**Hand-over after visit: robot base for a tool rental firm**

The firm wants to hire out a motorised, wheeled robot base. University groups and trade-fair crews bolt on their own sensors, boxes and arms, and program it themselves. Units get knocked, overloaded and thrown into vans. They plan for 200 a year.

What it has to do:
- Carry 100 kg spread over a flat payload face, with the load's centre up to 200 mm above that face.
- Drive at 1.2 m/s on level floors, climb 1 in 20 ramps, and cross 5 mm thresholds slowly, all fully loaded.
- Turn on the spot, and report wheel travel in steps of 0.5 mm or finer.
- Stop within 1 m of a press on an emergency button, even if the software hangs. Releasing the button must not restart it.

What it has to fit:
- Their transit case, 520 x 520 x 300 mm inside, however the wheels stand.
- Payload face at most 190 mm above the floor; 45 mm free under everything but the wheels.
- At most 12 kg with battery, for one person to lift.
- Customers' plates, with M5 screws on a 30 x 30 mm grid.
- Their 18 V slide-on tool packs: 108 Wh, 240 W continuous, 133 x 78 x 60 mm. The rails are 53 mm over the outside and 4 mm thick, on a 45 mm wide neck. Two sprung contacts, 28 mm apart, take 1 mm blades. A sprung hook locks the pack. One pack must give an hour of driving and come out without tools.
- The single-board computer that their customers know: 85 x 56 mm, M2.5 holes on 58 x 49 mm, 5 V at 3 A. Its sockets and memory card must stay within reach.

Use is indoors and dry; IP10 is enough.

Damaged wheels are what they fear most. Counter staff must be able to change one within 15 minutes with hand keys.

# The design

**What the loads come to**

The base with 100 kg weighs about 110 kg, or 1,079 N. I take rolling drag as 2%, 22 N. A 1 in 20 ramp adds 54 N. Knocks are taken as 20 g on hung parts, and as a side force of half the wheel load at the floor.

**1. Three wheels, so that both drives keep their grip**

Two driven wheels turn the base on the spot by running in opposite directions. A fourth wheel would need springing, or a 5 mm threshold would lift a driven wheel. I use one swivel caster under a pointed nose. The driven wheels are 419 mm apart, and their axle lies 289 mm behind the caster stem.

A load spread over the whole deck, bends included, has its centre 108 mm ahead of the drive axle; one that ends behind the stop button, about 84 mm. With the caster swung forward, each driven wheel then carries up to (981 x (1 - 84/321) + 98)/2 = 411 N. With the whole face loaded and the caster trailing, the caster carries 981 x 108/257 = 412 N plus some of the base's own weight. It is a bought 127 mm unit rated at 110 kg.

There is no rear skid. With the load's centre 371 mm above the floor, the nose lifts at 9.81 x 84/371 = 2.2 m/s². A 1 in 20 climb adds 0.5 to whatever the controllers ask for, so a ramp of 1.5 m/s² would come to 2.0, too close to that. They ramp at 1.0 m/s², which makes an effective 1.5 on the climb, at the price of slower starts. Reverse is limited to 0.5 m/s. Both limits belong in the controllers' firmware, which isn't in the model yet.

**2. Motors in the wheels, without gears**

A geared motor could be smaller. One degree of gear play is 1.5 mm at the tread, though, three times the travel step asked for, and every shove in a van would go through the gear teeth. A direct-drive hub motor has neither fault and leaves the space under the deck free.

| Case, per wheel | Needed | Available |
|---|---|---|
| Loaded on the ramp | 76 N x 0.085 m / 2 = 3.2 N m | 5 N m continuous |
| Both wheels on a 5 mm threshold, whose edge bears 28.7 mm ahead of the axle | (981 x 237/292.3 + 98)/2 = 447 N, x 28.7 mm = 12.8 N m | 14 N m peak |

The stator is 104 mm across and 25 mm long. At 5 N m its air gap carries 5/(2π x 0.052² x 0.025) = 12 kPa of shear, modest for a motor cooled through its axle and shell. The 27 teeth against 30 magnets give 270 small cogging steps a turn, which suits slow driving.

The winding gives 0.65 N m/A. At 150 rpm, 5 N m and 90 °C it takes √3 x (0.65/1.5 x 15.7 + 7.7 x 0.41) = 17.3 V, close to the pack's 18 V. Level driving at 1.2 m/s takes under 12 V, so that speed holds down to the 15 V cut-off.

Hall sensors start the motor. A magnetic ring of 80 poles and a reader chip measure travel.

**3. An axle held on one side**

An outboard arm would meet door frames first and block every wheel change. I hold the axle only at the deck's flange. At the start of its clamping flat it carries 411 N x 36.3 mm plus 206 N x 85 mm, 32 N m. Over 316 mm³ that is 103 MPa, about a third of the 305 MPa at which normalised C45 steel yields. Fatigue at the flat's sharp end must still be worked out before release.

The bearings are a 6003 inboard and a 6001 outboard, 29 mm apart. The worse-loaded 6001 sees about 840 N, against a static rating near 2.3 kN. All leads leave through the axle's 9 mm bore, because the turning shell closes every other way out.

The axle lies in an aluminium block inside the flange. A steel plate and four M5 bolts press on its flat. At 4 N m a bolt pulls about 4 kN, so the flat resists 16 kN x 4.6 mm = 74 N m, against 14 N m of motor torque. A 1 mm gap between plate and block keeps all the force on the axle.

**4. One bent sheet as chassis**

The deck is 6 mm aluminium 5052-H32, which takes the 10 mm inside bend without cracking. A 5 mm sheet would come to about its yield point with 100 kg on one small foot; the thicker one cuts that stress by 1 - (5/6)² = 31% for 0.3 kg more. Two flanges stiffen it and reach down to the axles. In steel of the same thickness it would weigh 5.3 kg in place of 1.8 and bring the base to about 14 kg. Steel of 3 mm would meet the mass, but its stress would be 4 times as high.

Bending of the nose is worst with the caster swung forward: 330 N x 147 mm / 1,479 mm³ = 33 MPa across a row of nine holes, two of them countersunk. Three times that at a hole's edge is 98 MPa, against a yield of 193. One grid hole, 25 mm behind the stem, is left out, because a blocked caster bends the deck hardest there.

**5. Battery and electronics under the payload face**

On top, the pack would take 133 x 78 mm of payload face. The caster already puts the deck's underside at 165 mm, so the pack hangs there and leaves 100 mm to the floor. Its dock has a flared mouth, two lips for the rails, a pocket for the hook and two tinned blades.

Each motor controller hangs on an aluminium spreader that passes heat into the deck. Blind M5 threads in the spreaders keep five payload holes above each usable, and no screw can reach a board. The right spreader is held by three screws, the left by four. These seven, two for the dock and two for the computer's carrier are M4 countersunk screws, flush with the face. Raised heads and nuts would stand 5 to 6 mm above it, and every customer's plate would need spacers or relief holes. Payload holes over the dock and the computer are mostly shut.

**6. A stop that needs no software**

A bought 40 mm latching button has two normally closed contacts, one for each controller. Opening them drops relays that part the motor from its bridge and short the windings, so the motor brakes itself. A latch in the gate driver's enable line then waits for a new command. Relays and latch have yet to be drawn on the boards. If the battery cannot take braking energy, a 6.8 ohm resistor on each controller does.

**7. Cables kept off the payload face**

Power runs from the blades through a 25 A fuse and two splitters to three keyed plugs. CAN runs from the computer through both controllers, with 120 ohm at each end. Near the deck, leads keep to the lanes between the grid holes.

**Making, at 200 a year**

- Deck: laser-cut flat, then two bends; all holes are cut in the flat, and eleven are countersunk there.
- Axle clamps: laser-cut S355, drilled and zinc plated.
- Axles, stator carriers, rotor shells, covers, flux rings and inserts: turned. In shell and cover, the bearing seat is finished in one chucking with the fit that centres it.
- Axle blocks and spreaders: milled, with corner radii for the cutter.
- Laminations: 19,200 a year justify a die.
- Tyres: compression moulded in natural rubber; the grooves have open flanks so that the mould segments draw out.
- Dock, computer carrier and cover: sintered PA12, which allows undercuts without tooling.
- Contact blades: laser-cut and bent brass.
- Insulators and magnet comb: laser-cut polyester sheet.
- Sensor and controller boards: etched FR4.
- Bought: caster, stop station, bearings, seals, magnets, battery, computer, converter, connectors and screws.

**Assembly and service**

1. Press the carrier on the axle, add the baked stack and wind it. Fit the sensor boards and thread the leads.
2. Press the flux ring into the shell, glue in comb and magnets, add the small bearing and the tyre.
3. Lower the stator in with a guide, against the magnets' pull. Close with the cover, circlip and seal.
4. Screw controllers, dock and computer under the deck, and the stop station's base on top.
5. Bolt on the axle blocks, slide the wheels in and clamp them.
6. Add the caster and the cables, close the stop station with its lid, then slide in the battery. Calibrate with the wheels lifted.

To change a wheel, take out the battery, unplug two connectors, undo four clamp bolts and draw the wheel outward. The new one is calibrated as in step 6.

**Check against the brief**

| Target | Verdict |
|---|---|
| 100 kg, centre 200 mm up | Met by calculation for a spread load, with a third in hand against lifting the nose on a ramp; to be tested |
| 1.2 m/s, ramp, threshold | Speed and ramp met by calculation: 1.33 m/s, and 3.2 of 5 N m; the threshold takes 12.8 of an estimated 14 N m, too close to call without a test |
| Turn on the spot | Met by calculation: 5 N m a wheel gives 5/0.085 x 0.419 = 25 N m, against 22 N x 0.321 m = 7 N m of drag |
| 0.5 mm travel steps | About 0.08 mm, from the 6,400 edges a turn expected of the reader chip; to be tested |
| Stop within 1 m, no restart | About 0.6 m estimated on the level, to be tested; missed on a ramp, where the loaded base creeps on. Restart is to be blocked by the latch, which has yet to be drawn |
| Case 520 x 520 x 300 | Met: 470 with the caster forward, 462 wide, 272 high |
| Face at most 190 mm | Met: 171 |
| 45 mm free below | Met: 51 at the caster fork, 61 at the flange lugs |
| 12 kg | Met by estimate without the brakes: 10.3 kg; the two brakes may add 1.7 at most, to be weighed |
| M5 grid | Met in part: the eleven screws in the face are flush, so a plate lies flat over them, but some holes are shut or lie under the stop station; the firm must say whether it can spare the shut holes |
| Pack, 240 W | Fits, and comes out by hand, as its latch moves 4 mm and the hook is 3.3 mm high; about 2 x 115 + 15 = 245 W at full torque and speed with the computer's 15 W, so each controller is held to 110 W in steady running, its brake included, which makes 235 W, but not for the seconds on a threshold, which takes about 480 W; to be tested |
| One hour | 26 W at the floor and 15 W for the computer leave 67 of the 108 Wh for losses and for holding the brakes off; to be tested |
| Computer within reach | Its holes and its 5 V at 3 A are provided for, by bosses on 58 x 49 mm and a 3 A converter. Met for USB, network and memory card; the display and sound sockets, centred 26 to 54 mm from the board's end, would be shut in by a notch for the supply plug alone, so the cover's notch runs from 4.5 to 60.5 mm; plugs must still be tried in it, as a splitter stands 33 mm in front |
| IP10 | To be tested |
| Wheel change in 15 minutes | To be tested, with the brakes fitted |
| Knocks, overloads, vans | Not shown: wheels, axles and the dock's lips must be worked out at 20 g and the deck above 100 kg, then drop-tested, before release |
| 200 a year | Processes chosen for it; not costed |

Weak spots:
- There is no holding brake. With the stop pressed, a loaded base creeps down a ramp, at an estimated 0.13 m/s. Each drive wheel needs a spring-applied brake that drops in with the stop relays and holds over 54 N x 0.085 m / 2 = 2.3 N m; its torque must be worked out so that a stop in reverse keeps the caster down, and it adds mass and draws current while it is held off. Room for it must still be found, since the wheel's cover turns only 4.5 mm from the flange, and its nose 1.5 mm.
- Unpowered, it drags when pushed unless the motor plugs are pulled. Once it has brakes, it stands fast until they are released, which must also work by hand with the pack flat or out.
- 100 kg on one small foot, or taken over a threshold at speed, brings the deck to about 70% of its yield point. The hire sheet must say so, and ask for spread loads and slow crossings.
- The deck sags an estimated 3.5 mm under full load, where a 5 mm sheet would sag 6 mm. The firm must say whether that is flat enough; if not, the deck needs a stiffening rib.

The model that follows doesn't have the brakes, the stop relays and latches or the firmware yet, and they hold up its release. The firm's word on the shut holes and the sag, and the trial of the display and sound plugs, must be in before the first hire.

design.py (build123d, millimetres) builds the pieces and their assembly, and ends with product, the parts list, where each made piece names the folder of its shop programs. Its other words: bodies: what moves as one, the first standing still; joins: how the copies of a body hold; joints: a tree, each at 0 in the pose drawn; after: joints that move first; holds_by: the pair that keeps a setting, or hand, or load; rolls: how it runs on the floor; cables: drawn only; order: each copy with the way it comes from, and how far; show: about six seconds of the product at work; comes_out: pulls right out; along: threaded on before the wire is fixed; carries: the load of its use; yearly: how many are made in a year; spec: the ratings, loads, sizes and flows of such a product; drives: what moves each axis; tools: tool points with their payload. Part 1 of 3:

FILE: design.py
"""Three-wheeled robot base: a bent deck, two direct-drive hub motor wheels and a swivel caster."""
import math

from build123d import *


def polar(radius, angle):
    return radius * math.cos(math.radians(angle)), radius * math.sin(math.radians(angle))


# Deck. x runs from the nose to the drive wheels, and is 0 at the rearmost column of holes.
DECK_TOP, DECK_T = 171, 6
DECK_UNDER = DECK_TOP - DECK_T
DECK_HALF, BEND_R = 180, 10  # over the flanges; inside radius
FLAT_HALF = DECK_HALF - DECK_T - BEND_R
REAR_X, FLANGE_X = 22, -165
NOSE_X, NOSE_R = FLANGE_X - FLAT_HALF, 25  # where the two 45 degree edges would meet
FLANGE_DEEP, FLANGE_CORNER, SLOPE_X = 48, 10, -79
LUG_DEEP, LUG_CORNER = 110, 20
GRID, GRID_HOLE = 30, 5.5  # payload face: M5 clearance on 30 x 30
GRID_ROWS = (5, 5, 5, 5, 5, 5, 4, 3, 2, 1)  # holes to each side of the centre line, column by column
GRID_GAP = (-9 * GRID, 0)  # no hole here, under the stop box: the caster's washer bends the nose hardest at this spot
NUT_ROOM = 13  # kept free of leads and plates under each hole that a payload can use
CABLE_HOLE, CABLE_HOLES_X, CABLE_HOLES_Y = 19, (-15, -165), 135
FLANGE_ROW, FLANGE_HOLES = 31, 6
STEM_X, STEM_HOLE = -295, 12.5
AXLE_X, TRACK, AXLE_HOLE = -6, 419, 18
CLEAR = {2.2: 2.4, 2.5: 2.9, 3: 3.4, 4: 4.5, 5: 5.5}  # clearance holes for screws

# Drive wheel. Its z runs outward along the axle from the middle of the tyre, and its y points up.
TYRE_R, TYRE_HALF = 85, 21.5
TYRE_STRETCH, LIP_PLAY = 1.5, 0.3  # the bore is moulded, and drawn, 2% under the rim
RIBS, RIB_D, RIB_HALF, FLUTE_D, FLUTE_END = 8, 4.6, 12, 5, 13  # ribs in the tyre take the torque from flutes in the rim
CROWN = ((0, TYRE_R), (13, 84), (TYRE_HALF, 78.5))  # (z, radius): middle, shoulder, edge
TREAD_PITCHES, TREAD_DEEP, GROOVE_FLOOR, GROOVE_FLANK = 48, 1.3, 0.4, 30  # open flanks, so that the mould's segments draw out
GROOVE = ((-0.9, 3.5), (-1, 7), (-0.2, 13.5), (1.4, 18.5), (3.3, 23))  # half of the S: (along the tread, across it from the middle)
NOTCHES, NOTCH_L, DIMPLE_AT = GROOVE[1:3], 3.2, 3.7
SIPE = ((-4.5, 17.5), (-3.4, 20.3), (-2.2, 23))
SIDE_HOLES, SIDE_HOLE_D, SIDE_HOLE_R = 36, 5, 73.5
RIM_R, RIM_HALF, LIP_R, LIP_T = 66.5, 17, 68, 3
FACE_Z, FACE_BACK = RIM_HALF + LIP_T, 16
SPOKES, SPOKE_W, SPOKE_ANGLE, RELIEF = 5, 18, 54, 1.5
WINDOW_R, WINDOW_TIP, WINDOW_CORNER = 58, 6, 4
SPOKE_SLOT_W, SPOKE_SLOT_FROM = 9, 25
BOSS_R, BOSS_H, BOSS_RING_R, BOSS_RING_W, BOSS_RING_DEEP = 17, 1, 9, 2, 0.6
LEAD_IN, PRESS = 0.5, 0.04  # chamfer; interference on the diameter
# The outer rings turn under load, in aluminium: bored to the tight end of N7, the seats grip up to 60 K over room heat, and retaining compound holds beyond.
BEARING_PRESS, BEARING_PLAY = 0.025, 0.01  # the bearings have C3 clearance for this; the inner rings stand still and slide on g6

# Motor: 27 teeth, 30 magnets
TEETH, TURNS, WIRE = 27, 20, 0.95  # 0.65 N m/A, 0.32 ohm a phase; at 90 C, 5 N m at 150 rpm takes 17.3 V, and 14 N m from rest 15 V
STACK_Z, STACK_L = -14, 25  # the stack is made up to this height, +0 / -0.5, whatever the sheet's gauge
LAMINATIONS, LAMINATION_T = 48, 0.5  # 96% iron; the rest is self-bonding varnish
STACK_END, LAMINATION_PITCH = STACK_Z + STACK_L, (STACK_L - LAMINATION_T) / (LAMINATIONS - 1)
STATOR_R, TIP_R, YOKE_R, STATOR_BORE_R, STATOR_FLAT = 52, 50, 37, 32, 31
TOOTH_W, SLOT_MOUTH, HALL_MOUTH, STACK_PLAY = 5, 2.4, 4.2, 0.05
HALL_SLOTS = (-3, 0, 3)  # three slots apart: 120 electrical degrees
HALL_ANGLES = [360 * k / TEETH for k in HALL_SLOTS]
INSULATOR_T, INSULATOR_PLAY, LINER = 0.5, 0.1, 0.2
SEAT_Z, SEAT_END = STACK_Z - INSULATOR_T, STACK_END + INSULATOR_T  # the carrier pilots and keys both insulators with the stack
END_TURN, COIL_FROM, COIL_TO, COIL_GAP = 3, 38, 49, 0.7
WINDING_Z, WINDING_END = SEAT_Z - END_TURN, SEAT_END + END_TURN
SENSOR_Z = WINDING_Z - INSULATOR_T  # the back of the sensor boards
MAGNETS, MAGNET_T, MAGNET_L, MAGNET_ARC, AIR_GAP, GLUE = 30, 3, 26, 10.5, 0.5, 0.05
COMB_T, COMB_BAND, COMB_FINGER, COMB_TIP, COMB_FINGER_L, COMB_SEAM = 1, 2, 1.2, 0.6, 25, 2  # the seam is open by so many degrees
MAGNET_Z = STACK_Z - 0.5
MAGNET_END = MAGNET_Z + MAGNET_L
RING_IN_R, RING_R, RING_STOP_R, RING_KNURL = STATOR_R + AIR_GAP + MAGNET_T, 58.5, 54, 8

# Axle, bearings, carrier and cover
COLLAR_D, KNURL_D, KNURL_L = 22, 18, 7.5
WAVE_ID, WAVE_OD, WAVE_T = 12.2, 18, 0.2
WAVE_H, WAVE_FREE = 0.8, 1.2  # fitted and free; it is drawn free, and so stands into both its seats
BIG_BEARING, BIG_Z = (17, 35, 10), -22  # 6003: bore, outside, width; each ring lies between a shoulder and a circlip
SMALL_BEARING, SMALL_Z = (12, 28, 8), KNURL_L + WAVE_H  # 6001; the wave washer presses its inner ring outward
POCKET_RELIEF = (25, 1.5)  # across and deep: clears that ring and the axle's tip
SEAL_OD, SEAL_W, SEAL_SQUEEZE, SEAL_LIP = 28, 4, 0.1, 0.3  # as sold, its coat and its lip stand over by so much a side
CLIP_GROOVE, CLIP_SLOT, CLIP_T = 16.2, 1.1, 1  # DIN 471, 17 x 1
BORE_CLIP_GROOVE, BORE_CLIP_SLOT, BORE_CLIP_T = 37, 1.6, 1.5  # DIN 472, 35 x 1.5
FLANGE_OUT = DECK_HALF - TRACK / 2
FLANGE_IN = FLANGE_OUT - DECK_T
AXLE_END, AXLE_D, AXLE_PLAY, AXLE_BORE, AXLE_FLAT = -70, 16, 0.05, 9, 6.5
LEAD_HOLE_D, LEAD_HOLE_Z = 8, -5
PHASE_LEADS, SENSOR_LEADS = [(2, -0.2, 2.2 * k) for k in (-1, 0, 1)], [(2.6, 2.4, 0), (2, -2.8, 0)]  # diameter, and x and y in the axle's bore
PHASE_LEAD_R, BOSS_CHAMFER = 22, 1.5  # keep the leads off the two bearing bosses, which turn
POTTING_L, POTTING_D, POTTING_OUT = 12, 12, 2
SHELL_BOSS_R = 18
CARRIER_IN_R, CARRIER_STOP_R, CARRIER_HUB_R, CARRIER_WEB = 26, 34, 14, 4
CARRIER_WINDOWS, CARRIER_WINDOW_D, CARRIER_WINDOW_R = 6, 10, 20
COVER_END, COVER_IN, COVER_OUT, COVER_NOSE = -8.5, -22.5, -25, -28
COVER_BOSS_R, COVER_NOSE_R, COVER_BORE_R, COVER_WALL_R, SPIGOT_L, SPIGOT_PLAY = 20.5, 17, 13, 58, 2, 0.06
REGISTER_STEP = 0.3  # the cover's register is so much wider than the flux ring's seat, so that the knurl passes it
COVER_SCREWS, COVER_SCREW_R, COVER_THREAD = 8, 62.5, 9
CODE_IN_R, CODE_R, CODE_T = 23.5, 27.5, 1.8  # leaves about 0.5 to the encoder chip
SENSOR_T = 1
HALL_BOARD, ENCODER_BOARD = (41, 53.5, 47), (21.3, 36, 42)  # inner and outer radius, half the angle
HALL_R, HALL_NECK_W, SENSOR_LEAD_R = 51, 17, 23.5
THERMISTOR_R, THERMISTOR_ANGLE = 45, 4.5 * 360 / TEETH
THERMISTOR_PADS = [((CARRIER_STOP_R + COIL_FROM) / 2, y) for y in (4, 6.5)]  # in the wheel's frame, over the free room between carrier and coils
SENSOR_SCREW_R, SENSOR_SCREW_D, SENSOR_THREAD, ENCODER_SCREW_ANGLE = 29, 2.7, 6, 33
SENSOR_SCREWS = [polar(SENSOR_SCREW_R, a) for a in (0, 180 - ENCODER_SCREW_ANGLE, 180 + ENCODER_SCREW_ANGLE)]

# Axle mount, in the wheel's frame
BLOCK_W, BLOCK_L, BLOCK_LOW, BLOCK_TOP, BLOCK_HIGH, BLOCK_WALL, BLOCK_CORNER = 44, 32, -5.5, 14, 47, 12, 6
BLOCK_SCREWS = [(x, y) for y in (22, 40) for x in (-15, 15)]
CLAMP_W, CLAMP_L, CLAMP_T, CLAMP_CORNER, CLAMP_THREAD = 42, 30, 8, 4, 13  # for four bolts at 4 N m
CLAMP_Z = FLANGE_IN - BLOCK_L / 2
CLAMP_BOLTS = [(x, z) for z in (-7.5, 7.5) for x in (-13, 13)]
FLAT_L = CLAMP_L + 0.4

# Caster. Its z is 0 at the deck's underside, and the wheel trails toward its +x.
CASTER_R, CASTER_HALF, CORE_R, TRAIL, CASTER_ANGLE = 63.5, 14.5, 50.5, 32, -11
CASTER_DROP = DECK_UNDER - CASTER_R
STEM_D, STEM_L, HEAD_R, HEAD_H = 12, 37, 31, 14
FORK_HALF, FORK_T, FORK_BACK, FORK_TOP, FORK_EYE = 21, 2.5, 44, -17, 12
CASTER_BOLT_D = 10
STEM_WASHER = (13, 37, 3)  # ISO 7093 M12

# Stop station. Its z is 0 on the deck.
STOP_X, STOP_L, STOP_W, STOP_H, STOP_SEAM = -239, 70, 72, 69, 34
STOP_WALL, STOP_CORNER, STOP_DRAFT = 2.5, 4, 1
LID_SCREWS, LID_WELL = (58, 60), 8.5
LEGEND_D, LEGEND_T, COLLAR_R, COLLAR_H, PANEL_HOLE = 60, 1, 15, 9, 22.3  # 22 mm panel hole, IEC 60947-5-1
MUSHROOM_R, MUSHROOM_TOP, STOP_TRAVEL = 20, 101, 5
STOP_SCREWS = [(-column * GRID, side * GRID / 2) for column in (7.5, 8.5) for side in (-1, 1)]
BOX_WASHER = (4.3, 12, 1)  # ISO 7093 M4
STOP_LEADS, STOP_LEAD_D = [(-8 * GRID, -GRID), (-8 * GRID, GRID)], 2.8
BUSH_BORE, BUSH_SHANK, BUSH_FLANGE, BUSH_BARB, BUSH_PLAY, BUSH_ROOM = 3.4, 5.2, (8, 1), (6.3, 2), 0.2, 6.8
LEAD_COLLAR = (STOP_LEAD_D, 5, 8)  # shrunk on the lead, it is too thick to pass the bush

# Controllers. Their z hangs down from the deck's underside
DRIVE_X, DRIVE_Y, DRIVE_HOLES = -2 * GRID, 4 * GRID, 2 * GRID
SPREADER_W, SPREADER_Y, SPREADER_T, SPREADER_CORNER, POST_D, POST_H = 72, (-48, 40), 12, 5, 7, 5
SPREADER_THREADS, TAP_ROOM = {3: 7.5, 4: 7, 5: 8}, 1.5  # depths; all are blind, so that no screw from the deck reaches the board
BOARD_L, BOARD_Y, BOARD_T, BOARD_CORNER, BOARD_SHIFT = 66, (-54.5, 32.5), 1.6, 3, 7  # its origin lies so far outboard of the spreader's
BOARD_Z = SPREADER_T + POST_H
POST_X, POST_ROWS = 29, (28.5, -21.5, -50.5)
PAD_L, PAD_W, PAD_T, PAD_SQUEEZE, PAD_Y = 40, 10, 1, 0.15, -7
SUPPLY_AT, MOTOR_AT = (-28.5, -36), (0, -50)
TERMINALS = {2: (5, 10.2), 3: (3.5, 11.6)}  # by ways, pitch and length: XT30 and MR30, upright
RESISTOR, RESISTOR_AT, RESISTOR_PITCH, RESISTOR_LEG, RESISTOR_HOLE_AT = (15.8, 20.7, 5), (15, -50), 10.16, 5, 5.3  # TO-247; placed by the middle of its legs
BAY_W, BAY_END, BAY_FLOOR, BAY_CORNER = 18, -13, 6, 6  # takes the brake resistor
SOCKETS = {"CAN in": (-19.5, 4), "CAN out": (-9.4, 4), "stop": (-0.6, 2), "feedback": (12.5, 10)}  # x, ways
SOCKET_Y, SOCKET_PITCH, SOCKET_H, PLUG_H = 28, 1.25, 4, 7.3  # JST GH, top entry

# Battery and dock. Their z is 0 at the deck's underside.
CLEARANCE = 100
PACK_FRONT, PACK_REAR, PACK_HALF, PACK_TOP, PACK_SEAM, PACK_CORNER = -74, 54, 39, -20, -34, 10
TOWER_FRONT, TOWER_REAR, TOWER_HALF, TOWER_TOP = -48, 30, 22.5, -8.5
RAIL_HALF, RAIL_TOP, RAIL_LOW, DOCK_PLAY = 26.5, -11.5, -15.5, 0.4  # 18 V slide-on pack interface
LATCH_HALF, LATCH_TRAVEL, HOOK_X, HOOK_L, HOOK_HALF, HOOK_H = 18, 4, 14, 6, 10, 3.3
DOCK_REAR, DOCK_HALF, DOCK_T, DOCK_WALL = 20, 35, 8, 10
MOUTH_L, MOUTH_SIDE, MOUTH_UP, MOUTH_DOWN = 8, 3.5, 1, 2  # the flare that leads the pack in
SHELF_FRONT, SHELF_REAR, SHELF_HALF = -113, -97, 60  # a cross bar between two columns of the grid
DOCK_WINDOW = (-3 * GRID, 0)  # frees the hole in the middle of the deck
DOCK_SCREWS = [(0, 0), (-GRID, 0)]
INSERT_D, INSERT_FLANGE = 8, (11, 1.5)  # wider than the grid's holes, so that it bears on the deck
DOCK_PEGS, PEG_D, PEG_H = [(0, GRID), (-2 * GRID, -GRID)], 5, 3  # they stand in holes of the grid
BLADE_Y, BLADE_T, BLADE_W, BLADE_Z, BLADE_OUT, BLADE_TAB, BLADE_PLAY = 14, 1, 6, -13, 14, 9, 0.3
FOOT_L, FOOT_BEND, FOOT_HOLE_AT = 10, 1, 6.5  # the blade's foot
BLADE_LAND, BLADE_BEVEL = 0.2, 20  # its tip is ground from both sides
CONTACT_L, CONTACT_T, CONTACT_GAP, CONTACT_FLARE, CONTACT_SET = 16.5, 0.6, 3, 3, 0.3  # the blade bends each leaf by the set, with 5 N
FUSE_X, FUSE_EAR = -3.5 * GRID, -11
SPLITTER_X, SPLITTER_Y, SPLITTER_DEEP, SPLITTER_EAR = -3.5 * GRID, 1.5 * GRID, 27, 14

# Computer case. Its z hangs down from the deck's underside.
CASE_X, CASE_Y, CASE_L, CASE_W, CASE_H, CASE_WALL, CASE_CORNER = -6 * GRID, -43, 101, 64, 36, 2, 2
CASE_SCREWS = [(CASE_X, 0), (CASE_X, -2 * GRID)]
CASE_PEGS = [(CASE_X, -GRID), (CASE_X + GRID, GRID)]
CARRIER_T, SKIRT_GAP, PI_SPACER, PI_T, HAT_SPACER, HAT_T = 3, 0.6, 5, 1.5, 11, 1.6
PI_L, PI_W, PI_X = 85, 56, 2.5  # Raspberry Pi outline
PI_HOLES = [(PI_X - PI_L / 2 + 3.5 + x, y) for x in (0, 58) for y in (-24.5, 24.5)]  # M2.5 on 58 x 49
CARD, CARD_OUT, CARD_NOTCH = (15, 11, 0.8), 2.5, (22, 16)  # microSD; the notch's width and height
CONVERTER_AT, CONVERTER, CONVERTER_EARS = (-84, -27), (42, 27, 14), 52  # beside the card's way
CLIPS = [(-233, -83, -45), (-135, -156, 0), (-195, 75, 90), (-135, 156, 0), (-135, -75, 90), (-135, 105, 90)]  # x, y, the cable's heading

LOW = (Align.CENTER, Align.CENTER, Align.MIN)
HIGH = (Align.CENTER, Align.CENTER, Align.MAX)


def outline(corners, plane=Plane.XY):
    """A face through corners (u, v) or (u, v, corner radius)."""
    face = Face(Wire.make_polygon([c[:2] for c in corners]))
    for c in (c for c in corners if len(c) > 2 and c[2]):
        face = face.fillet_2d(c[2], [min(face.vertices(), key=lambda v: math.hypot(v.X - c[0], v.Y - c[1]))])
    return plane * (face if face.normal_at().Z > 0 else -face)


def section(corners):
    """Half the section of a round piece, through corners (radius, z)."""
    return outline(corners, Plane.XZ)


def annulus(inner, outer, low, high):
    return section([(inner, low), (outer, low), (outer, high), (inner, high)])


def sector(inner, outer, half_angle, corner=0):
    """A piece of a ring that lies about +x."""
    inside, outside = ([polar(r, a) for a in (-half_angle, 0, half_angle)] for r in (inner, outer))
    face = Face(Wire([Edge.make_line(inside[0], outside[0]), Edge.make_three_point_arc(*outside),
                      Edge.make_line(outside[2], inside[2]), Edge.make_three_point_arc(*inside[::-1])]))
    return face.fillet_2d(corner, face.vertices()) if corner else face


# Chassis

NOSE = [(REAR_X, -FLAT_HALF), (REAR_X, FLAT_HALF), (FLANGE_X, FLAT_HALF), (NOSE_X, 0, NOSE_R), (FLANGE_X, -FLAT_HALF)]
FLANGE = [(REAR_X, DECK_T + BEND_R), (REAR_X, LUG_DEEP, LUG_CORNER), (SLOPE_X + LUG_DEEP - FLANGE_DEEP, LUG_DEEP, LUG_CORNER),
          (SLOPE_X, FLANGE_DEEP, LUG_CORNER), (FLANGE_X, FLANGE_DEEP, FLANGE_CORNER), (FLANGE_X, DECK_T + BEND_R)]  # (x, depth under the top)
TOP_HOLES = [*[(-column * GRID, row * GRID, GRID_HOLE) for column, rows in enumerate(GRID_ROWS) for row in range(-rows, rows + 1) if (-column * GRID, row * GRID) != GRID_GAP],
             *[(x, side * CABLE_HOLES_Y, CABLE_HOLE) for x in CABLE_HOLES_X for side in (-1, 1)],
             *[(x, y, GRID_HOLE) for x, y in STOP_SCREWS], (STEM_X, 0, STEM_HOLE)]
SIDE_WALL_HOLES = [*[(-column * GRID, FLANGE_ROW, GRID_HOLE) for column in range(FLANGE_HOLES)],
                   *[(AXLE_X + x, DECK_TOP - TYRE_R - y, CLEAR[5]) for x, y in BLOCK_SCREWS], (AXLE_X, DECK_TOP - TYRE_R, AXLE_HOLE)]


def make_deck():
    """z is 0 on the payload face."""
    side = Plane((0, -DECK_HALF, 0), x_dir=(1, 0, 0), z_dir=(0, 1, 0))
    with BuildPart() as deck:
        with BuildSketch(side):
            add(outline(FLANGE))
            for x, depth, d in SIDE_WALL_HOLES:
                with Locations((x, depth)):
                    Circle(d / 2, mode=Mode.SUBTRACT)
        extrude(amount=DECK_T)
        with BuildSketch(Plane.YZ.offset(FLANGE_X)):
            with Locations(Location((-FLAT_HALF, -DECK_T - BEND_R), 135)):
                add(sector(BEND_R, BEND_R + DECK_T, 45))
        extrude(amount=REAR_X - FLANGE_X)
        mirror(about=Plane.XZ)
        with BuildSketch():
            add(outline(NOSE))
            for d in {hole[2] for hole in TOP_HOLES}:
                with Locations(*[hole[:2] for hole in TOP_HOLES if hole[2] == d]):
                    Circle(d / 2, mode=Mode.SUBTRACT)
        extrude(amount=-DECK_T)
        sink = HEADS["flat"][4][1]
        with Locations(*DECK_SCREWS):
            Cone(4 / 2, 4 / 2 + sink, sink, align=HIGH, mode=Mode.SUBTRACT)  # the heads lie flush with the payload face
    return deck.part


def make_axle_block():
    """In the wheel's frame. The bore opens downward, where the clamp bears on the axle's flat."""
    back = FLANGE_IN - BLOCK_L
    profile = [(BLOCK_LOW, FLANGE_IN), (BLOCK_HIGH, FLANGE_IN), (BLOCK_HIGH, FLANGE_IN - BLOCK_WALL), (BLOCK_TOP, FLANGE_IN - BLOCK_WALL, 2),
               (BLOCK_TOP, back), (BLOCK_LOW, back)]
    with BuildPart() as block:
        extrude(outline(profile, Plane.YZ), amount=BLOCK_W / 2, both=True)
        fillet(block.edges().filter_by(Axis.Z).group_by(Axis.Y)[-1], BLOCK_CORNER)
        revolve(section([(0, back), (AXLE_D / 2, back), (AXLE_D / 2, FLANGE_IN - 0.3), (AXLE_D / 2 + 0.3, FLANGE_IN), (0, FLANGE_IN)]), Axis.Z, mode=Mode.SUBTRACT)
        with Locations(*[(x, y, FLANGE_IN) for x, y in BLOCK_SCREWS]):
            Cylinder(5 / 2, BLOCK_WALL, align=HIGH, mode=Mode.SUBTRACT)
        with Locations(*[Location((x, BLOCK_LOW, CLAMP_Z + z), (90, 0, 0)) for x, z in CLAMP_BOLTS]):
            Cylinder(5 / 2, CLAMP_THREAD, align=HIGH, mode=Mode.SUBTRACT)
            Cylinder(4.2 / 2, CLAMP_THREAD + 3, align=HIGH, mode=Mode.SUBTRACT)
    return block.part


def make_axle_clamp():
    with BuildPart() as clamp:
        with BuildSketch():
            RectangleRounded(CLAMP_W, CLAMP_L, CLAMP_CORNER)
            with Locations(*CLAMP_BOLTS):
                Circle(CLEAR[5] / 2, mode=Mode.SUBTRACT)
        extrude(amount=CLAMP_T)
    return clamp.part


# Drive wheel: what turns

def tyre_crown():
    """The running face's line, from the inboard edge to the outboard one."""
    (_, top), (shoulder_z, shoulder_r), (edge_z, edge_r) = CROWN
    with BuildLine() as line:
        crown = ThreePointArc((shoulder_r, 0, -shoulder_z), (top, 0, 0), (shoulder_r, 0, shoulder_z))
        for side, end in ((1, 1), (-1, 0)):
            TangentArc(crown @ end, (edge_r, 0, side * edge_z), tangent=(crown % end) * side)
    return line.wire()


def tyre_section():
    lip = LIP_R + LIP_PLAY
    half = [(CROWN[2][1], TYRE_HALF), (lip + 1, TYRE_HALF), (lip, TYRE_HALF - 1), (lip, RIM_HALF), (RIM_R - TYRE_STRETCH, RIM_HALF)]
    bead = Wire.make_polygon([*[(r, 0, z) for r, z in half], *[(r, 0, -z) for r, z in half[::-1]]], close=False)
    return Face(Wire([*tyre_crown().edges(), *bead.edges()]))


def on_tread(along, across):
    """A plane that touches the running face: x along the tread, z out of it."""
    crown = tyre_crown()
    share = 0.5 + math.copysign(1, (crown @ 1).Z) * across / crown.length
    at, way = crown @ share, crown % share
    out = Vector(way.Z, 0, -way.X) * math.copysign(1, way.Z)
    return Plane(Rot(0, 0, math.degrees(along / TYRE_R)) * Location(Plane(at, x_dir=(0, 1, 0), z_dir=out)))


def tread_pitch():
    """What one pitch takes out of the tread: an S with four notches, four dimples and two shoulder sipes."""
    over = 0.6
    floor, mouth = GROOVE_FLOOR / 2, GROOVE_FLOOR / 2 + (TREAD_DEEP + over) * math.tan(math.radians(GROOVE_FLANK))
    vee = [(-floor, -TREAD_DEEP), (floor, -TREAD_DEEP), (mouth, over), (-mouth, over)]
    both = [[(side * along, side * across) for along, across in run] for run in (GROOVE, SIPE, NOTCHES) for side in (-1, 1)]
    with BuildPart() as pitch:
        for run in (both[0][::-1] + both[1], *both[2:4]):
            loft([on_tread(*at) * outline(vee, Plane.XZ) for at in run])
        for along, across in both[4] + both[5]:
            extrude(on_tread(along - NOTCH_L / 2, across) * outline([(y, z + 0.2) for y, z in vee], Plane.YZ), amount=NOTCH_L / 2, both=True)
            with Locations(on_tread(along + DIMPLE_AT, across).offset(-TREAD_DEEP)):
                Cone(floor, mouth, TREAD_DEEP + over, align=LOW)
    return pitch.part


RIB_ANGLES = [(k + 0.5) * 360 / RIBS for k in range(RIBS)]  # between the cover screws


def make_tyre():
    profile, pitch = tyre_section(), tread_pitch()
    with BuildPart() as tyre:
        revolve(profile, Axis.Z)
        with Locations(*[polar(RIM_R - TYRE_STRETCH, a) for a in RIB_ANGLES]):
            Cylinder(RIB_D / 2, 2 * RIB_HALF)
        with PolarLocations(SIDE_HOLE_R, SIDE_HOLES):
            Cylinder(SIDE_HOLE_D / 2, 2 * TYRE_HALF, mode=Mode.SUBTRACT)
        with PolarLocations(0, TREAD_PITCHES, 180 / TREAD_PITCHES):
            add(pitch, mode=Mode.SUBTRACT)
    return tyre.part


SMALL_END, REGISTER_R = SMALL_Z + SMALL_BEARING[2], RING_R + REGISTER_STEP
POCKET_R, POCKET_Z = POCKET_RELIEF[0] / 2, SMALL_END + POCKET_RELIEF[1]
SHELL_OUTSIDE = [(RIM_R - 1, -RIM_HALF), (RIM_R, 1 - RIM_HALF), (RIM_R, RIM_HALF), (LIP_R, RIM_HALF), (LIP_R, FACE_Z - 1), (LIP_R - 1, FACE_Z),
                 (BOSS_R, FACE_Z), (BOSS_R, FACE_Z + BOSS_H), (0, FACE_Z + BOSS_H)]
SHELL_BORE = [(REGISTER_R + 0.3, -RIM_HALF), (REGISTER_R, 0.3 - RIM_HALF), (REGISTER_R, MAGNET_Z - REGISTER_STEP), (RING_R, MAGNET_Z), (RING_R, MAGNET_END),
              (RING_IN_R + LEAD_IN, MAGNET_END), (RING_IN_R + LEAD_IN, MAGNET_END + COMB_BAND), (RING_STOP_R, MAGNET_END + COMB_BAND)]
SMALL_SEAT_R, BIG_SEAT_R = (SMALL_BEARING[1] - BEARING_PRESS) / 2, (BIG_BEARING[1] - BEARING_PRESS) / 2
SHELL_POCKET = [(SMALL_SEAT_R + LEAD_IN, SMALL_Z), (SMALL_SEAT_R, SMALL_Z + LEAD_IN), (SMALL_SEAT_R, SMALL_END), (POCKET_R, SMALL_END), (POCKET_R, POCKET_Z), (0, POCKET_Z)]
FLUTE_POINT = 0.9  # of the drill


def window_face():
    """The sunken field between two spokes, about +x."""
    half = 180 / SPOKES
    tip = SPOKE_W / 2 / math.sin(math.radians(half))
    far = polar(2 * WINDOW_R, half)
    face = (outline([(tip, 0, WINDOW_TIP), (tip + far[0], -far[1]), (tip + far[0], far[1])]) & Face(Wire.make_circle(WINDOW_R).rotate(Axis.Z, 180))).face()
    return face.fillet_2d(WINDOW_CORNER, face.vertices().sort_by(Axis.X)[-2:])


def make_rotor_shell():
    web = [(SHELL_BOSS_R, SMALL_Z), (SHELL_BOSS_R, FACE_BACK, 2), (RING_STOP_R, FACE_BACK, 2)]
    window = window_face()
    flute = revolve(section([(0, -FACE_Z), (FLUTE_D / 2, -FACE_Z), (FLUTE_D / 2, FLUTE_END), (0, FLUTE_END + FLUTE_POINT)]), Axis.Z)
    with BuildPart() as shell:
        revolve(section([*SHELL_OUTSIDE, *SHELL_POCKET[::-1], *web, *SHELL_BORE[::-1]]), Axis.Z)
        with BuildSketch(Plane.XY.offset(FACE_Z)):
            with PolarLocations(0, SPOKES, 180 / SPOKES):
                add(window)
            with PolarLocations((SPOKE_SLOT_FROM + WINDOW_R) / 2, SPOKES):
                SlotOverall(WINDOW_R - SPOKE_SLOT_FROM, SPOKE_SLOT_W)
        extrude(amount=-RELIEF, mode=Mode.SUBTRACT)
        revolve(annulus(BOSS_RING_R - BOSS_RING_W / 2, BOSS_RING_R + BOSS_RING_W / 2, FACE_Z + BOSS_H - BOSS_RING_DEEP, FACE_Z + BOSS_H), Axis.Z, mode=Mode.SUBTRACT)
        with Locations((0, 0, -RIM_HALF)), PolarLocations(COVER_SCREW_R, COVER_SCREWS):
            Cylinder(4 / 2, COVER_THREAD, align=LOW, mode=Mode.SUBTRACT)
            Cylinder(3.3 / 2, COVER_THREAD + 2.5, align=LOW, mode=Mode.SUBTRACT)
        with PolarLocations(RIM_R, RIBS, RIB_ANGLES[0]):
            add(flute, mode=Mode.SUBTRACT)
    return shell.part


BIG_END = BIG_Z + BIG_BEARING[2]
SPIGOT_R, SPIGOT_Z, SEAL_STOP = REGISTER_R - SPIGOT_PLAY / 2, SPIGOT_L - RIM_HALF, COVER_NOSE + SEAL_W + 0.3
COVER_BACK = [(COVER_NOSE_R - LEAD_IN, COVER_NOSE), (COVER_NOSE_R, COVER_NOSE + LEAD_IN), (COVER_NOSE_R, COVER_OUT), (COVER_WALL_R - 1.5, COVER_OUT),
              (COVER_WALL_R, COVER_OUT + 1.5), (COVER_WALL_R, -FACE_Z), (LIP_R - LEAD_IN, -FACE_Z), (LIP_R, LEAD_IN - FACE_Z)]
COVER_FRONT = [(LIP_R, -RIM_HALF), (SPIGOT_R, -RIM_HALF), (SPIGOT_R, SPIGOT_Z - LEAD_IN), (SPIGOT_R - LEAD_IN, SPIGOT_Z)]
COVER_SEAT = [(BIG_SEAT_R + LEAD_IN, COVER_END), (BIG_SEAT_R, COVER_END - LEAD_IN), (BIG_SEAT_R, BIG_Z), (COVER_BORE_R, BIG_Z)]
COVER_SEAL_SEAT = [(SEAL_OD / 2 + LEAD_IN, COVER_NOSE), (SEAL_OD / 2, COVER_NOSE + LEAD_IN), (SEAL_OD / 2, SEAL_STOP), (COVER_BORE_R, SEAL_STOP)]


def make_inner_cover():
    pilot = CODE_IN_R - GLUE
    dish = [(RING_IN_R, SPIGOT_Z), (RING_IN_R, COVER_IN), (pilot, COVER_IN), (pilot, COVER_IN + CODE_T), (COVER_BOSS_R, COVER_IN + CODE_T),
            (COVER_BOSS_R, COVER_END - BOSS_CHAMFER), (COVER_BOSS_R - BOSS_CHAMFER, COVER_END)]
    with BuildPart() as cover:
        revolve(section([*COVER_BACK, *COVER_FRONT, *dish, *COVER_SEAT, *COVER_SEAL_SEAT[::-1]]), Axis.Z)
        revolve(annulus(COVER_BORE_R, BORE_CLIP_GROOVE / 2, BIG_END, BIG_END + BORE_CLIP_SLOT), Axis.Z, mode=Mode.SUBTRACT)
        with Locations((0, 0, -RIM_HALF)), PolarLocations(COVER_SCREW_R, COVER_SCREWS):
            Cylinder(CLEAR[4] / 2, LIP_T, align=HIGH, mode=Mode.SUBTRACT)
    return cover.part


FLUX_R = RING_R + PRESS  # twice the usual interference; a warm shell loses most of it, so a knurl at the inboard end takes the torque; it is drawn plain


def make_flux_ring():
    with BuildPart() as ring:
        revolve(section([(RING_IN_R, 0), (FLUX_R, 0), (FLUX_R, MAGNET_L - LEAD_IN), (FLUX_R - LEAD_IN, MAGNET_L), (RING_IN_R, MAGNET_L)]), Axis.Z)
    return ring.part


def make_magnet():
    with BuildPart() as magnet:
        extrude(sector(STATOR_R + AIR_GAP, RING_IN_R - GLUE / 2, MAGNET_ARC / 2), amount=MAGNET_L, dir=(0, 0, 1))
    return magnet.part


COMB_R = RING_IN_R - GLUE
FINGER = [(-COMB_FINGER / 2, 0), (-COMB_FINGER / 2, COMB_FINGER_L - 2), (-COMB_TIP / 2, COMB_FINGER_L), (COMB_TIP / 2, COMB_FINGER_L), (COMB_FINGER / 2, COMB_FINGER_L - 2), (COMB_FINGER / 2, 0)]
FINGER_ANGLES = [(k + 0.5) * 360 / MAGNETS for k in range(MAGNETS)]


def make_magnet_comb():
    """A rolled strip that springs into the flux ring. The magnets slide in between its pointed fingers, a pole pitch apart, and stop on its band, z = 0."""
    with BuildPart() as comb:
        revolve(annulus(COMB_R - COMB_T, COMB_R, 0, COMB_BAND).rotate(Axis.Z, COMB_SEAM / 2), Axis.Z, 360 - COMB_SEAM)
        with BuildSketch(*[Plane((*polar(COMB_R, a), 0), x_dir=polar(1, a + 90), z_dir=polar(1, a + 180)) for a in FINGER_ANGLES]):
            add(outline(FINGER))
        extrude(amount=COMB_T + GLUE)
        revolve(annulus(COMB_R - COMB_T, COMB_R, -MAGNET_L, MAGNET_L).rotate(Axis.Z, COMB_SEAM / 4), Axis.Z, 360 - COMB_SEAM / 2, mode=Mode.INTERSECT)
    return comb.part


def make_ring(bore, outside, high):
    """A washer, sleeve or ring magnet that stands on z = 0."""
    with BuildPart() as ring:
        revolve(annulus(bore / 2, outside / 2, 0, high), Axis.Z)
    return ring.part


# Drive wheel: what stands still inside it

CLIP_Z, AXLE_TIP = BIG_Z - CLIP_SLOT, SMALL_END
END_R, KNURL_R = (AXLE_D - AXLE_PLAY) / 2, (KNURL_D + PRESS) / 2
SEAT_R, TIP_SEAT_R = (BIG_BEARING[0] - BEARING_PLAY) / 2, (SMALL_BEARING[0] - BEARING_PLAY) / 2
AXLE_INBOARD = [(END_R - 1, AXLE_END), (END_R, AXLE_END + 1), (END_R, FLANGE_IN), (SEAT_R - 0.2, FLANGE_IN), (SEAT_R, FLANGE_IN + LEAD_IN),
                (SEAT_R, BIG_END), (COLLAR_D / 2, BIG_END)]
AXLE_OUTBOARD = [(TIP_SEAT_R - LEAD_IN, AXLE_TIP), (TIP_SEAT_R, AXLE_TIP - LEAD_IN), (TIP_SEAT_R, KNURL_L),
                 (KNURL_R - LEAD_IN, KNURL_L), (KNURL_R, KNURL_L - LEAD_IN), (KNURL_R, 0), (COLLAR_D / 2, 0)]


def make_axle():
    bore = AXLE_BORE / 2
    with BuildPart() as axle:
        revolve(section([*AXLE_INBOARD, *AXLE_OUTBOARD[::-1], (0, AXLE_TIP), (0, LEAD_HOLE_Z), (bore, LEAD_HOLE_Z - 1.6), (bore, AXLE_END + LEAD_IN), (bore + LEAD_IN, AXLE_END)]), Axis.Z)
        revolve(annulus(CLIP_GROOVE / 2, COLLAR_D / 2, CLIP_Z, BIG_Z), Axis.Z, mode=Mode.SUBTRACT)
        with Locations((0, 0, LEAD_HOLE_Z)):
            Cylinder(LEAD_HOLE_D / 2, COLLAR_D + 2, rotation=(0, 90, 0), mode=Mode.SUBTRACT)
        with Locations((0, -AXLE_FLAT, CLAMP_Z)):
            Box(AXLE_D, AXLE_D, FLAT_L, align=(Align.CENTER, Align.MAX, Align.CENTER), mode=Mode.SUBTRACT)
    return axle.part


CARRIER_R = STATOR_BORE_R - STACK_PLAY / 2
CARRIER_OUTSIDE = [(CARRIER_R - 0.3, SEAT_END), (CARRIER_R, SEAT_END - 0.3), (CARRIER_R, SEAT_Z), (CARRIER_STOP_R, SEAT_Z)]
CARRIER_INSIDE = [(CARRIER_IN_R + 0.3, SENSOR_Z), (CARRIER_IN_R, SENSOR_Z + 0.3), (CARRIER_IN_R, 0), (KNURL_D / 2 + LEAD_IN, 0), (KNURL_D / 2, LEAD_IN), (KNURL_D / 2, KNURL_L)]


def make_stator_carrier():
    recess = [(CARRIER_HUB_R, KNURL_L), (CARRIER_HUB_R, CARRIER_WEB), (CARRIER_IN_R, CARRIER_WEB), (CARRIER_IN_R, SEAT_END)]
    with BuildPart() as carrier:
        revolve(section([*CARRIER_OUTSIDE, (CARRIER_STOP_R, SENSOR_Z), *CARRIER_INSIDE, *recess]), Axis.Z)
        with Locations((STACK_PLAY / 2 - STATOR_FLAT, 0, SEAT_Z)):
            Box(5, 2 * CARRIER_R, SEAT_END - SEAT_Z, align=(Align.MAX, Align.CENTER, Align.MIN), mode=Mode.SUBTRACT)  # keys the stack and its insulators
        with PolarLocations(CARRIER_WINDOW_R, CARRIER_WINDOWS):
            Cylinder(CARRIER_WINDOW_D / 2, CARRIER_WEB, align=LOW, mode=Mode.SUBTRACT)
        with Locations(*[(x, y, SENSOR_Z) for x, y in SENSOR_SCREWS]):
            Cylinder(2.5 / 2, SENSOR_THREAD, align=LOW, mode=Mode.SUBTRACT)
            Cylinder(2.05 / 2, SENSOR_THREAD + 1.5, align=LOW, mode=Mode.SUBTRACT)
    return carrier.part


def slot_corners(k, tooth=TOOTH_W, mouth=None):
    """Slot k, between two parallel-sided teeth, from its floor out through its mouth."""
    mouth = mouth or (HALL_MOUTH if k in [h % TEETH for h in HALL_SLOTS] else SLOT_MOUTH)
    half = math.pi / TEETH
    side = [(r, r * math.tan(half) - tooth / 2 / math.cos(half)) for r in (YOKE_R, TIP_R - 0.6)]
    side += [(TIP_R, mouth / 2), (STATOR_R + 1, mouth / 2)]
    turn = 2 * half * k
    return [(x * math.cos(turn) - y * math.sin(turn), x * math.sin(turn) + y * math.cos(turn)) for x, y in [*side, *[(x, -y) for x, y in side[::-1]]]]


def stator_bore(play=0):
    """The flat lies on the teeth's line of symmetry, so a sheet that is turned over is the same sheet."""
    with BuildSketch() as bore:
        Circle(STATOR_BORE_R + play)
        with Locations((-STATOR_FLAT - play, 0)):
            Rectangle(5, 2 * STATOR_BORE_R, align=(Align.MAX, Align.CENTER), mode=Mode.SUBTRACT)
    return bore.sketch


def make_lamination():
    bore = stator_bore()
    with BuildPart() as lamination:
        with BuildSketch():
            Circle(STATOR_R)
            add([outline(slot_corners(k)) for k in range(TEETH)], mode=Mode.SUBTRACT)
            add(bore, mode=Mode.SUBTRACT)
        extrude(amount=LAMINATION_T)
    return lamination.part


def make_end_insulator():
    """A little wider than the teeth, so that the wire never touches their edges."""
    bore = stator_bore(INSULATOR_PLAY / 2)
    with BuildPart() as insulator:
        with BuildSketch():
            Circle(STATOR_R - 0.5)
            add(bore, mode=Mode.SUBTRACT)
            add([outline(slot_corners(k, TOOTH_W + 2 * LINER, HALL_MOUTH + 0.4)) for k in range(TEETH)], mode=Mode.SUBTRACT)
        extrude(amount=INSULATOR_T)
    return insulator.part


def make_hall_insulator():
    """Lies between the coils and the Hall board; no solder joint stands over it."""
    with BuildPart() as insulator:
        extrude(sector(COIL_FROM - 0.3, COIL_TO + 0.6, HALL_BOARD[2] + 1, 1), amount=INSULATOR_T, dir=(0, 0, 1))
    return insulator.part


def make_winding():
    """27 coils in their slot liners, and the ring of crossovers that joins them in star, as one body."""
    middle, core = (SEAT_Z + SEAT_END) / 2, SEAT_END - SEAT_Z
    with BuildPart() as coil:
        for r in (COIL_FROM, COIL_TO):
            with BuildSketch(Plane((r, 0, middle), x_dir=(0, 1, 0), z_dir=(1, 0, 0))):
                RectangleRounded(2 * r * math.tan(math.pi / TEETH) - COIL_GAP, core + 2 * END_TURN, END_TURN)
        loft(ruled=True)
        with Locations((0, 0, middle)):
            Box(2 * STATOR_R, TOOTH_W + 2 * LINER, core, mode=Mode.SUBTRACT)
    with BuildPart() as winding:
        revolve(annulus(CARRIER_STOP_R + 1, COIL_FROM + 0.5, SEAT_END + 0.3, WINDING_END - 0.3), Axis.Z)
        with PolarLocations(0, TEETH, 180 / TEETH):
            add(coil.part)
    return winding.part


def hall_outline():
    with BuildSketch() as board:
        add(sector(*HALL_BOARD, 1))
        with Locations((ENCODER_BOARD[0], 0)):
            Rectangle(HALL_BOARD[0] + 2 - ENCODER_BOARD[0], HALL_NECK_W, align=(Align.MIN, Align.CENTER))
        fillet([v for v in board.vertices() if abs(abs(v.Y) - HALL_NECK_W / 2) < 0.01], 1)
    return board.face()


ENCODER_HOLES = [polar(SENSOR_SCREW_R, side * ENCODER_SCREW_ANGLE) for side in (-1, 1)]


def make_sensor_board(face, holes):
    with BuildPart() as board:
        extrude(face, amount=SENSOR_T, dir=(0, 0, 1))
        with Locations(*holes):
            Hole(SENSOR_SCREW_D / 2)
    return board.part


HALL_PITCH, HALL_LEAD_HOLE = 1.27, 0.75


def make_hall_board():
    """The curved part lies on the Hall insulator; the neck takes a screw, the cable and the thermistor's wires."""
    bare = make_sensor_board(hall_outline(), SENSOR_SCREWS[:1])
    with BuildPart() as board:
        add(bare)
        with Locations(*[Rot(0, 0, a) * Pos(HALL_R, k * HALL_PITCH) for a in HALL_ANGLES for k in (-1, 0, 1)]):
            Hole(HALL_LEAD_HOLE / 2)
    return board.part


def make_encoder_board():
    return make_sensor_board(sector(*ENCODER_BOARD, 1), ENCODER_HOLES)


def make_hall_sensor():
    """TO-92S. It stands on the board's stator side, z = 0, and its body lies between two tooth tips."""
    reach = STACK_Z - SENSOR_Z
    with BuildPart() as sensor:
        with Locations((0, 0, reach)):
            Box(1.5, HALL_MOUTH - 0.1, 3, align=LOW)
        with Locations((0, 0, reach)), GridLocations(0, HALL_PITCH, 1, 3):
            Cylinder(HALL_LEAD_HOLE / 2 - 0.05, reach + SENSOR_T + 0.5, align=HIGH)
    return sensor.part


def make_block(length, width, high):
    """A plain bought body that stands on z = 0."""
    with BuildPart() as block:
        Box(length, width, high, align=LOW)
    return block.part


def make_bearing_inner(bore, outside, width):
    return make_ring(bore, bore + 0.32 * (outside - bore), width)


def make_bearing_outer(bore, outside, width):
    """The outer ring with its balls and two seals."""
    inner, land, r = bore / 2 + 0.16 * (outside - bore) + 0.1, outside / 2 - 0.14 * (outside - bore), outside / 2
    half = [(inner, 0.4), (land, 0.4), (land, 0), (r - 0.3, 0), (r, 0.3)]
    with BuildPart() as ring:
        revolve(section([*half, *[(x, width - z) for x, z in half[::-1]]]), Axis.Z)
    return ring.part


def make_wave_washer():
    rise = (WAVE_FREE - WAVE_T) / 2
    waves = [Edge.make_spline([(*polar(d / 2, a), rise + rise * math.cos(math.radians(3 * a))) for a in range(0, 360, 10)], periodic=True) for d in (WAVE_ID, WAVE_OD)]
    with BuildPart() as washer:
        extrude(Face.make_surface_from_curves(*waves), amount=WAVE_T, dir=(0, 0, 1))
    return washer.part


def make_circlip():
    inner, lug, back, gap = CLIP_GROOVE / 2, 3.8, 2.3, 3.3
    with BuildPart() as clip:
        with BuildSketch():
            with Locations((0, 0.2 * back)):
                Circle(inner + 0.8 * back)
            with Locations((0, -0.6 * inner)):
                Rectangle(3 * gap, inner + lug, align=(Align.CENTER, Align.MAX))
            Circle(inner + lug, mode=Mode.INTERSECT)
            Circle(inner, mode=Mode.SUBTRACT)
            Rectangle(gap, 2 * inner, align=(Align.CENTER, Align.MAX), mode=Mode.SUBTRACT)
            with Locations((-gap, -inner - 1.5), (gap, -inner - 1.5)):
                Circle(0.85, mode=Mode.SUBTRACT)
        extrude(amount=CLIP_T)
    return clip.part


def make_bore_circlip():
    outer, lug, back, gap = BORE_CLIP_GROOVE / 2, 5.4, 3.4, 6.8
    with BuildPart() as clip:
        with BuildSketch():
            Circle(outer)
            with Locations((0, -0.2 * back)):
                Circle(outer - 0.8 * back, mode=Mode.SUBTRACT)
            with Locations(Rot(0, 0, -90)):
                add(sector(outer - lug, outer - 1, 32))
            Rectangle(gap, 2 * outer, align=(Align.CENTER, Align.MAX), mode=Mode.SUBTRACT)
            with Locations(*[polar(outer - lug + 2.5, side * 22 - 90) for side in (-1, 1)]):
                Circle(1.25, mode=Mode.SUBTRACT)
        extrude(amount=BORE_CLIP_T)
    return clip.part


def make_potting():
    """Shuts the axle's bore, whose end is at z = 0, grips the leads and keeps them off its edge."""
    bore = (AXLE_BORE - GLUE) / 2
    with BuildPart() as potting:
        revolve(section([(0, -POTTING_OUT), (POTTING_D / 2, -POTTING_OUT, 1.5), (POTTING_D / 2, 0), (bore, 0), (bore, POTTING_L), (0, POTTING_L)]), Axis.Z)
        for d, x, y in PHASE_LEADS + SENSOR_LEADS:
            with Locations((x, y)):
                Hole(d / 2)
    return potting.part


def make_shaft_seal():
    r, outer = BIG_BEARING[0] / 2, SEAL_OD / 2 + SEAL_SQUEEZE
    with BuildPart() as seal:
        revolve(section([(r + 1, 0), (outer - 0.3, 0), (outer, 0.3), (outer, SEAL_W - 0.4), (outer - 0.4, SEAL_W), (outer - 1.5, SEAL_W), (outer - 1.5, 1.2), (r + 1.8, 1.2),
                         (r + 1.5, SEAL_W - 0.2), (r + 0.8, SEAL_W - 0.2), (r - SEAL_LIP, 2.9), (r + 0.9, 1.1)]), Axis.Z)
    return seal.part


# Caster, bought as one unit

def make_caster_stem():
    """The threaded stem, the cap over the upper ball race, and the cone under the lower one."""
    cone = FORK_TOP - FORK_T - 4
    with BuildPart() as stem:
        revolve(section([(0, STEM_L), (STEM_D / 2 - 1, STEM_L), (STEM_D / 2, STEM_L - 1), (STEM_D / 2, 0), (20, 0, 4), (HEAD_R - 1, -7, 8), (HEAD_R - 1, -HEAD_H),
                         (HEAD_R - 3, -HEAD_H), (HEAD_R - 3, FORK_TOP + 5), (8, FORK_TOP + 5), (8, cone), (19, cone), (19, cone - 2.5), (9, cone - 2.5), (7, cone - 5), (0, cone - 5)]), Axis.Z)
    return stem.part


def make_ball_race(radius, ball, count):
    with BuildPart() as race:
        revolve(annulus(radius - ball / 4, radius + ball / 4, -0.3, 0.3), Axis.Z)
        with PolarLocations(radius, count):
            Sphere(ball / 2, rotation=(0, 0, 90))
    return race.part

def fork_plan(z, radius, inset=0):
    """The fork seen from above: a round skirt that runs into two flat legs."""
    half = FORK_HALF - inset
    with BuildSketch(Plane.XY.offset(z)) as plan:
        Circle(radius - inset)
        Rectangle(FORK_BACK + inset, 2 * half, align=(Align.MIN, Align.CENTER))
        fillet([v for v in plan.vertices() if 1 < v.X < FORK_BACK - 1 and abs(v.Y) > 1], 10)
    return plan.sketch


def make_caster_fork():
    eye = -CASTER_DROP - FORK_EYE
    front = polar(FORK_EYE, 232)  # where the slanting front edge runs into the eye
    side = [(-HEAD_R - 1, FORK_TOP), (-HEAD_R - 1, -34), (-9, -71, 10), (TRAIL + front[0], front[1] - CASTER_DROP), (FORK_BACK, -CASTER_DROP),
            (FORK_BACK, -36, 3), (HEAD_R + 2, -32, 3), (HEAD_R - 1, FORK_TOP)]
    outer = [fork_plan(FORK_TOP, HEAD_R), fork_plan(eye - 4, FORK_HALF + 2)]
    inner = [fork_plan(FORK_TOP - FORK_T, HEAD_R, FORK_T), fork_plan(eye - 5, FORK_HALF + 2, FORK_T)]
    with BuildPart() as fork:
        loft(outer, ruled=True)
        loft(inner, ruled=True, mode=Mode.SUBTRACT)
        with BuildSketch(Plane.XZ):
            add(outline(side))
            with Locations((TRAIL, -CASTER_DROP)):
                Circle(FORK_EYE - 0.05)
        extrude(amount=HEAD_R + 1, both=True, mode=Mode.INTERSECT)
        with Locations((0, 0, FORK_TOP)):
            Cylinder(8.1, FORK_T, align=HIGH, mode=Mode.SUBTRACT)
        with BuildSketch(Plane.XZ):
            with Locations((TRAIL, -CASTER_DROP)):
                Circle(CASTER_BOLT_D / 2)
            with Locations((TRAIL + 3, -43)):
                Circle(2.2)  # pivot hole of the version with a brake
        extrude(amount=HEAD_R, both=True, mode=Mode.SUBTRACT)
    return fork.part


def make_caster_bolt():
    """The hollow axle bolt with its two spacers, along z."""
    with BuildPart() as bolt:
        with BuildSketch(Plane.XY.offset(-FORK_HALF)):
            RegularPolygon(7.5, 6, major_radius=False)
        extrude(amount=-5.5)
        with Locations((0, 0, -FORK_HALF)):
            Cylinder(CASTER_BOLT_D / 2, 2 * FORK_HALF + 7.5, align=LOW)
        for side in (-1, 1):
            revolve(section([(4, side * 5), (7.5, side * 5), (7.5, side * (FORK_HALF - FORK_T - 1.5)), (13, side * (FORK_HALF - FORK_T - 1.5)),
                             (13, side * (FORK_HALF - FORK_T)), (4, side * (FORK_HALF - FORK_T))]), Axis.Z)
        Hole(2.2)
    return bolt.part


def make_caster_core():
    half = [(CORE_R, CASTER_HALF), (CORE_R - 5.5, CASTER_HALF), (CORE_R - 10, 6, 6), (21, 6, 4), (17, CASTER_HALF + 0.5, 1), (12, CASTER_HALF + 0.5), (12, 4.9), (15, 4.9)]
    with BuildPart() as core:
        revolve(section([*half, *[(r, -z, *corner) for r, z, *corner in half[::-1]]]), Axis.Z)
    return core.part


def make_caster_tread():
    with BuildPart() as tread:
        with BuildSketch(Plane.XZ):
            with BuildLine():
                crown = ThreePointArc((CASTER_R - 1.5, -7), (CASTER_R, 0), (CASTER_R - 1.5, 7))
                for side, end in ((1, 1), (-1, 0)):
                    TangentArc(crown @ end, (CORE_R + 2, side * CASTER_HALF), tangent=(crown % end) * side)
                Polyline((CORE_R + 2, -CASTER_HALF), (CORE_R, -CASTER_HALF), (CORE_R, CASTER_HALF), (CORE_R + 2, CASTER_HALF))
            make_face()
        revolve(axis=Axis.Z)
    return tread.part


# Stop station, bought as one unit

def stop_shell(plane, high):
    """One half of the box, from the seam along the plane's z: walls with draft and four screw pillars."""
    with BuildPart() as shell:
        with BuildSketch(plane):
            RectangleRounded(STOP_L, STOP_W, STOP_CORNER)
        extrude(amount=high, taper=STOP_DRAFT)
        fillet(shell.faces().sort_by(Axis(plane.origin, plane.z_dir))[-1].edges(), 1)
        with BuildSketch(plane):
            Rectangle(STOP_L - 2 * STOP_WALL, STOP_W - 2 * STOP_WALL)
            with GridLocations(*LID_SCREWS, 2, 2):
                RectangleRounded(LID_WELL + 3, LID_WELL + 3, 3, mode=Mode.SUBTRACT)
        extrude(amount=high - STOP_WALL, mode=Mode.SUBTRACT)
    return shell.part


def make_stop_base():
    shell = stop_shell(Plane((0, 0, STOP_SEAM), x_dir=(1, 0, 0), z_dir=(0, 0, -1)), STOP_SEAM)
    with BuildPart() as base:
        add(shell)
        with Locations((0, 0, STOP_SEAM)), GridLocations(*LID_SCREWS, 2, 2):
            Cylinder(4 / 2, 14, align=HIGH, mode=Mode.SUBTRACT)
        for spots, d in ((STOP_SCREWS, CLEAR[4]), (STOP_LEADS, BUSH_ROOM)):
            with Locations(*[(x - STOP_X, y) for x, y in spots]):
                Cylinder(d / 2, STOP_WALL, align=LOW, mode=Mode.SUBTRACT)  # the box is sold with a plain floor, and drilled from the deck
        for side in (-1, 1):
            with BuildSketch(Plane((0, side * STOP_W / 2, STOP_SEAM / 2), z_dir=(0, -side, 0))):
                Circle(10.5)  # knock-out for an M20 gland
                Circle(9.7, mode=Mode.SUBTRACT)
            extrude(amount=1, mode=Mode.SUBTRACT)
    return base.part


LID_SEAT = STOP_H - 4.5


def make_stop_lid():
    shell = stop_shell(Plane.XY.offset(STOP_SEAM), STOP_H - STOP_SEAM)
    with BuildPart() as lid:
        add(shell)
        with Locations((0, 0, STOP_H)):
            Hole(PANEL_HOLE / 2)
            with GridLocations(*LID_SCREWS, 2, 2):
                CounterBoreHole(CLEAR[4] / 2, LID_WELL / 2, STOP_H - LID_SEAT)
    return lid.part


COLLAR_Z = STOP_H + LEGEND_T
CONTACT_TOP, CONTACT_H, CONTACT_Y = STOP_H - 20, 26, 5.2
NECK_Z, PLUNGER_R = COLLAR_Z + COLLAR_H, 6


def make_stop_collar():
    """The switch body: collar, threaded neck through the lid, ring nut and the seat of the contact blocks."""
    under, guide = STOP_H - STOP_WALL, NECK_Z + STOP_TRAVEL
    with BuildPart() as collar:
        revolve(section([(0, CONTACT_TOP), (14, CONTACT_TOP), (14, under - 8), (11, under - 8), (11, under - 6), (14.5, under - 6), (14.5, under), (11, under), (11, COLLAR_Z),
                         (COLLAR_R + 0.5, COLLAR_Z), (COLLAR_R + 0.5, COLLAR_Z + 4, 1), (COLLAR_R - 1.6, COLLAR_Z + 5.5), (COLLAR_R - 1.6, guide), (PLUNGER_R + 0.05, guide),
                         (PLUNGER_R + 0.05, STOP_H - 8 - STOP_TRAVEL), (0, STOP_H - 8 - STOP_TRAVEL)]), Axis.Z)
    return collar.part


def make_stop_mushroom():
    rim, roof = MUSHROOM_TOP - 8, NECK_Z + 2 * STOP_TRAVEL + 1
    with BuildPart() as head:
        revolve(section([(0, STOP_H - 8), (PLUNGER_R, STOP_H - 8), (PLUNGER_R, roof), (COLLAR_R - 1.4, roof), (COLLAR_R - 1.4, NECK_Z + 1), (COLLAR_R, NECK_Z + 1), (COLLAR_R + 0.5, rim),
                         (MUSHROOM_R, rim, 1), (MUSHROOM_R, MUSHROOM_TOP - 2, 2.5), (10, MUSHROOM_TOP, 40), (0, MUSHROOM_TOP)]), Axis.Z)
        with Locations((0, 0, rim)), PolarLocations(MUSHROOM_R + 0.2, 48):
            Cylinder(0.7, 3.5, align=LOW, mode=Mode.SUBTRACT)  # grip for the twist that releases it
        with BuildSketch(Plane.XY.offset(MUSHROOM_TOP - 1.3)):
            with PolarLocations(0, 3, 25):
                add(sector(13.3, 14.5, 35))
                add(outline([polar(12.3, -34), polar(13.9, -48), polar(15.5, -34)]))
        extrude(amount=2, mode=Mode.SUBTRACT)
    return head.part
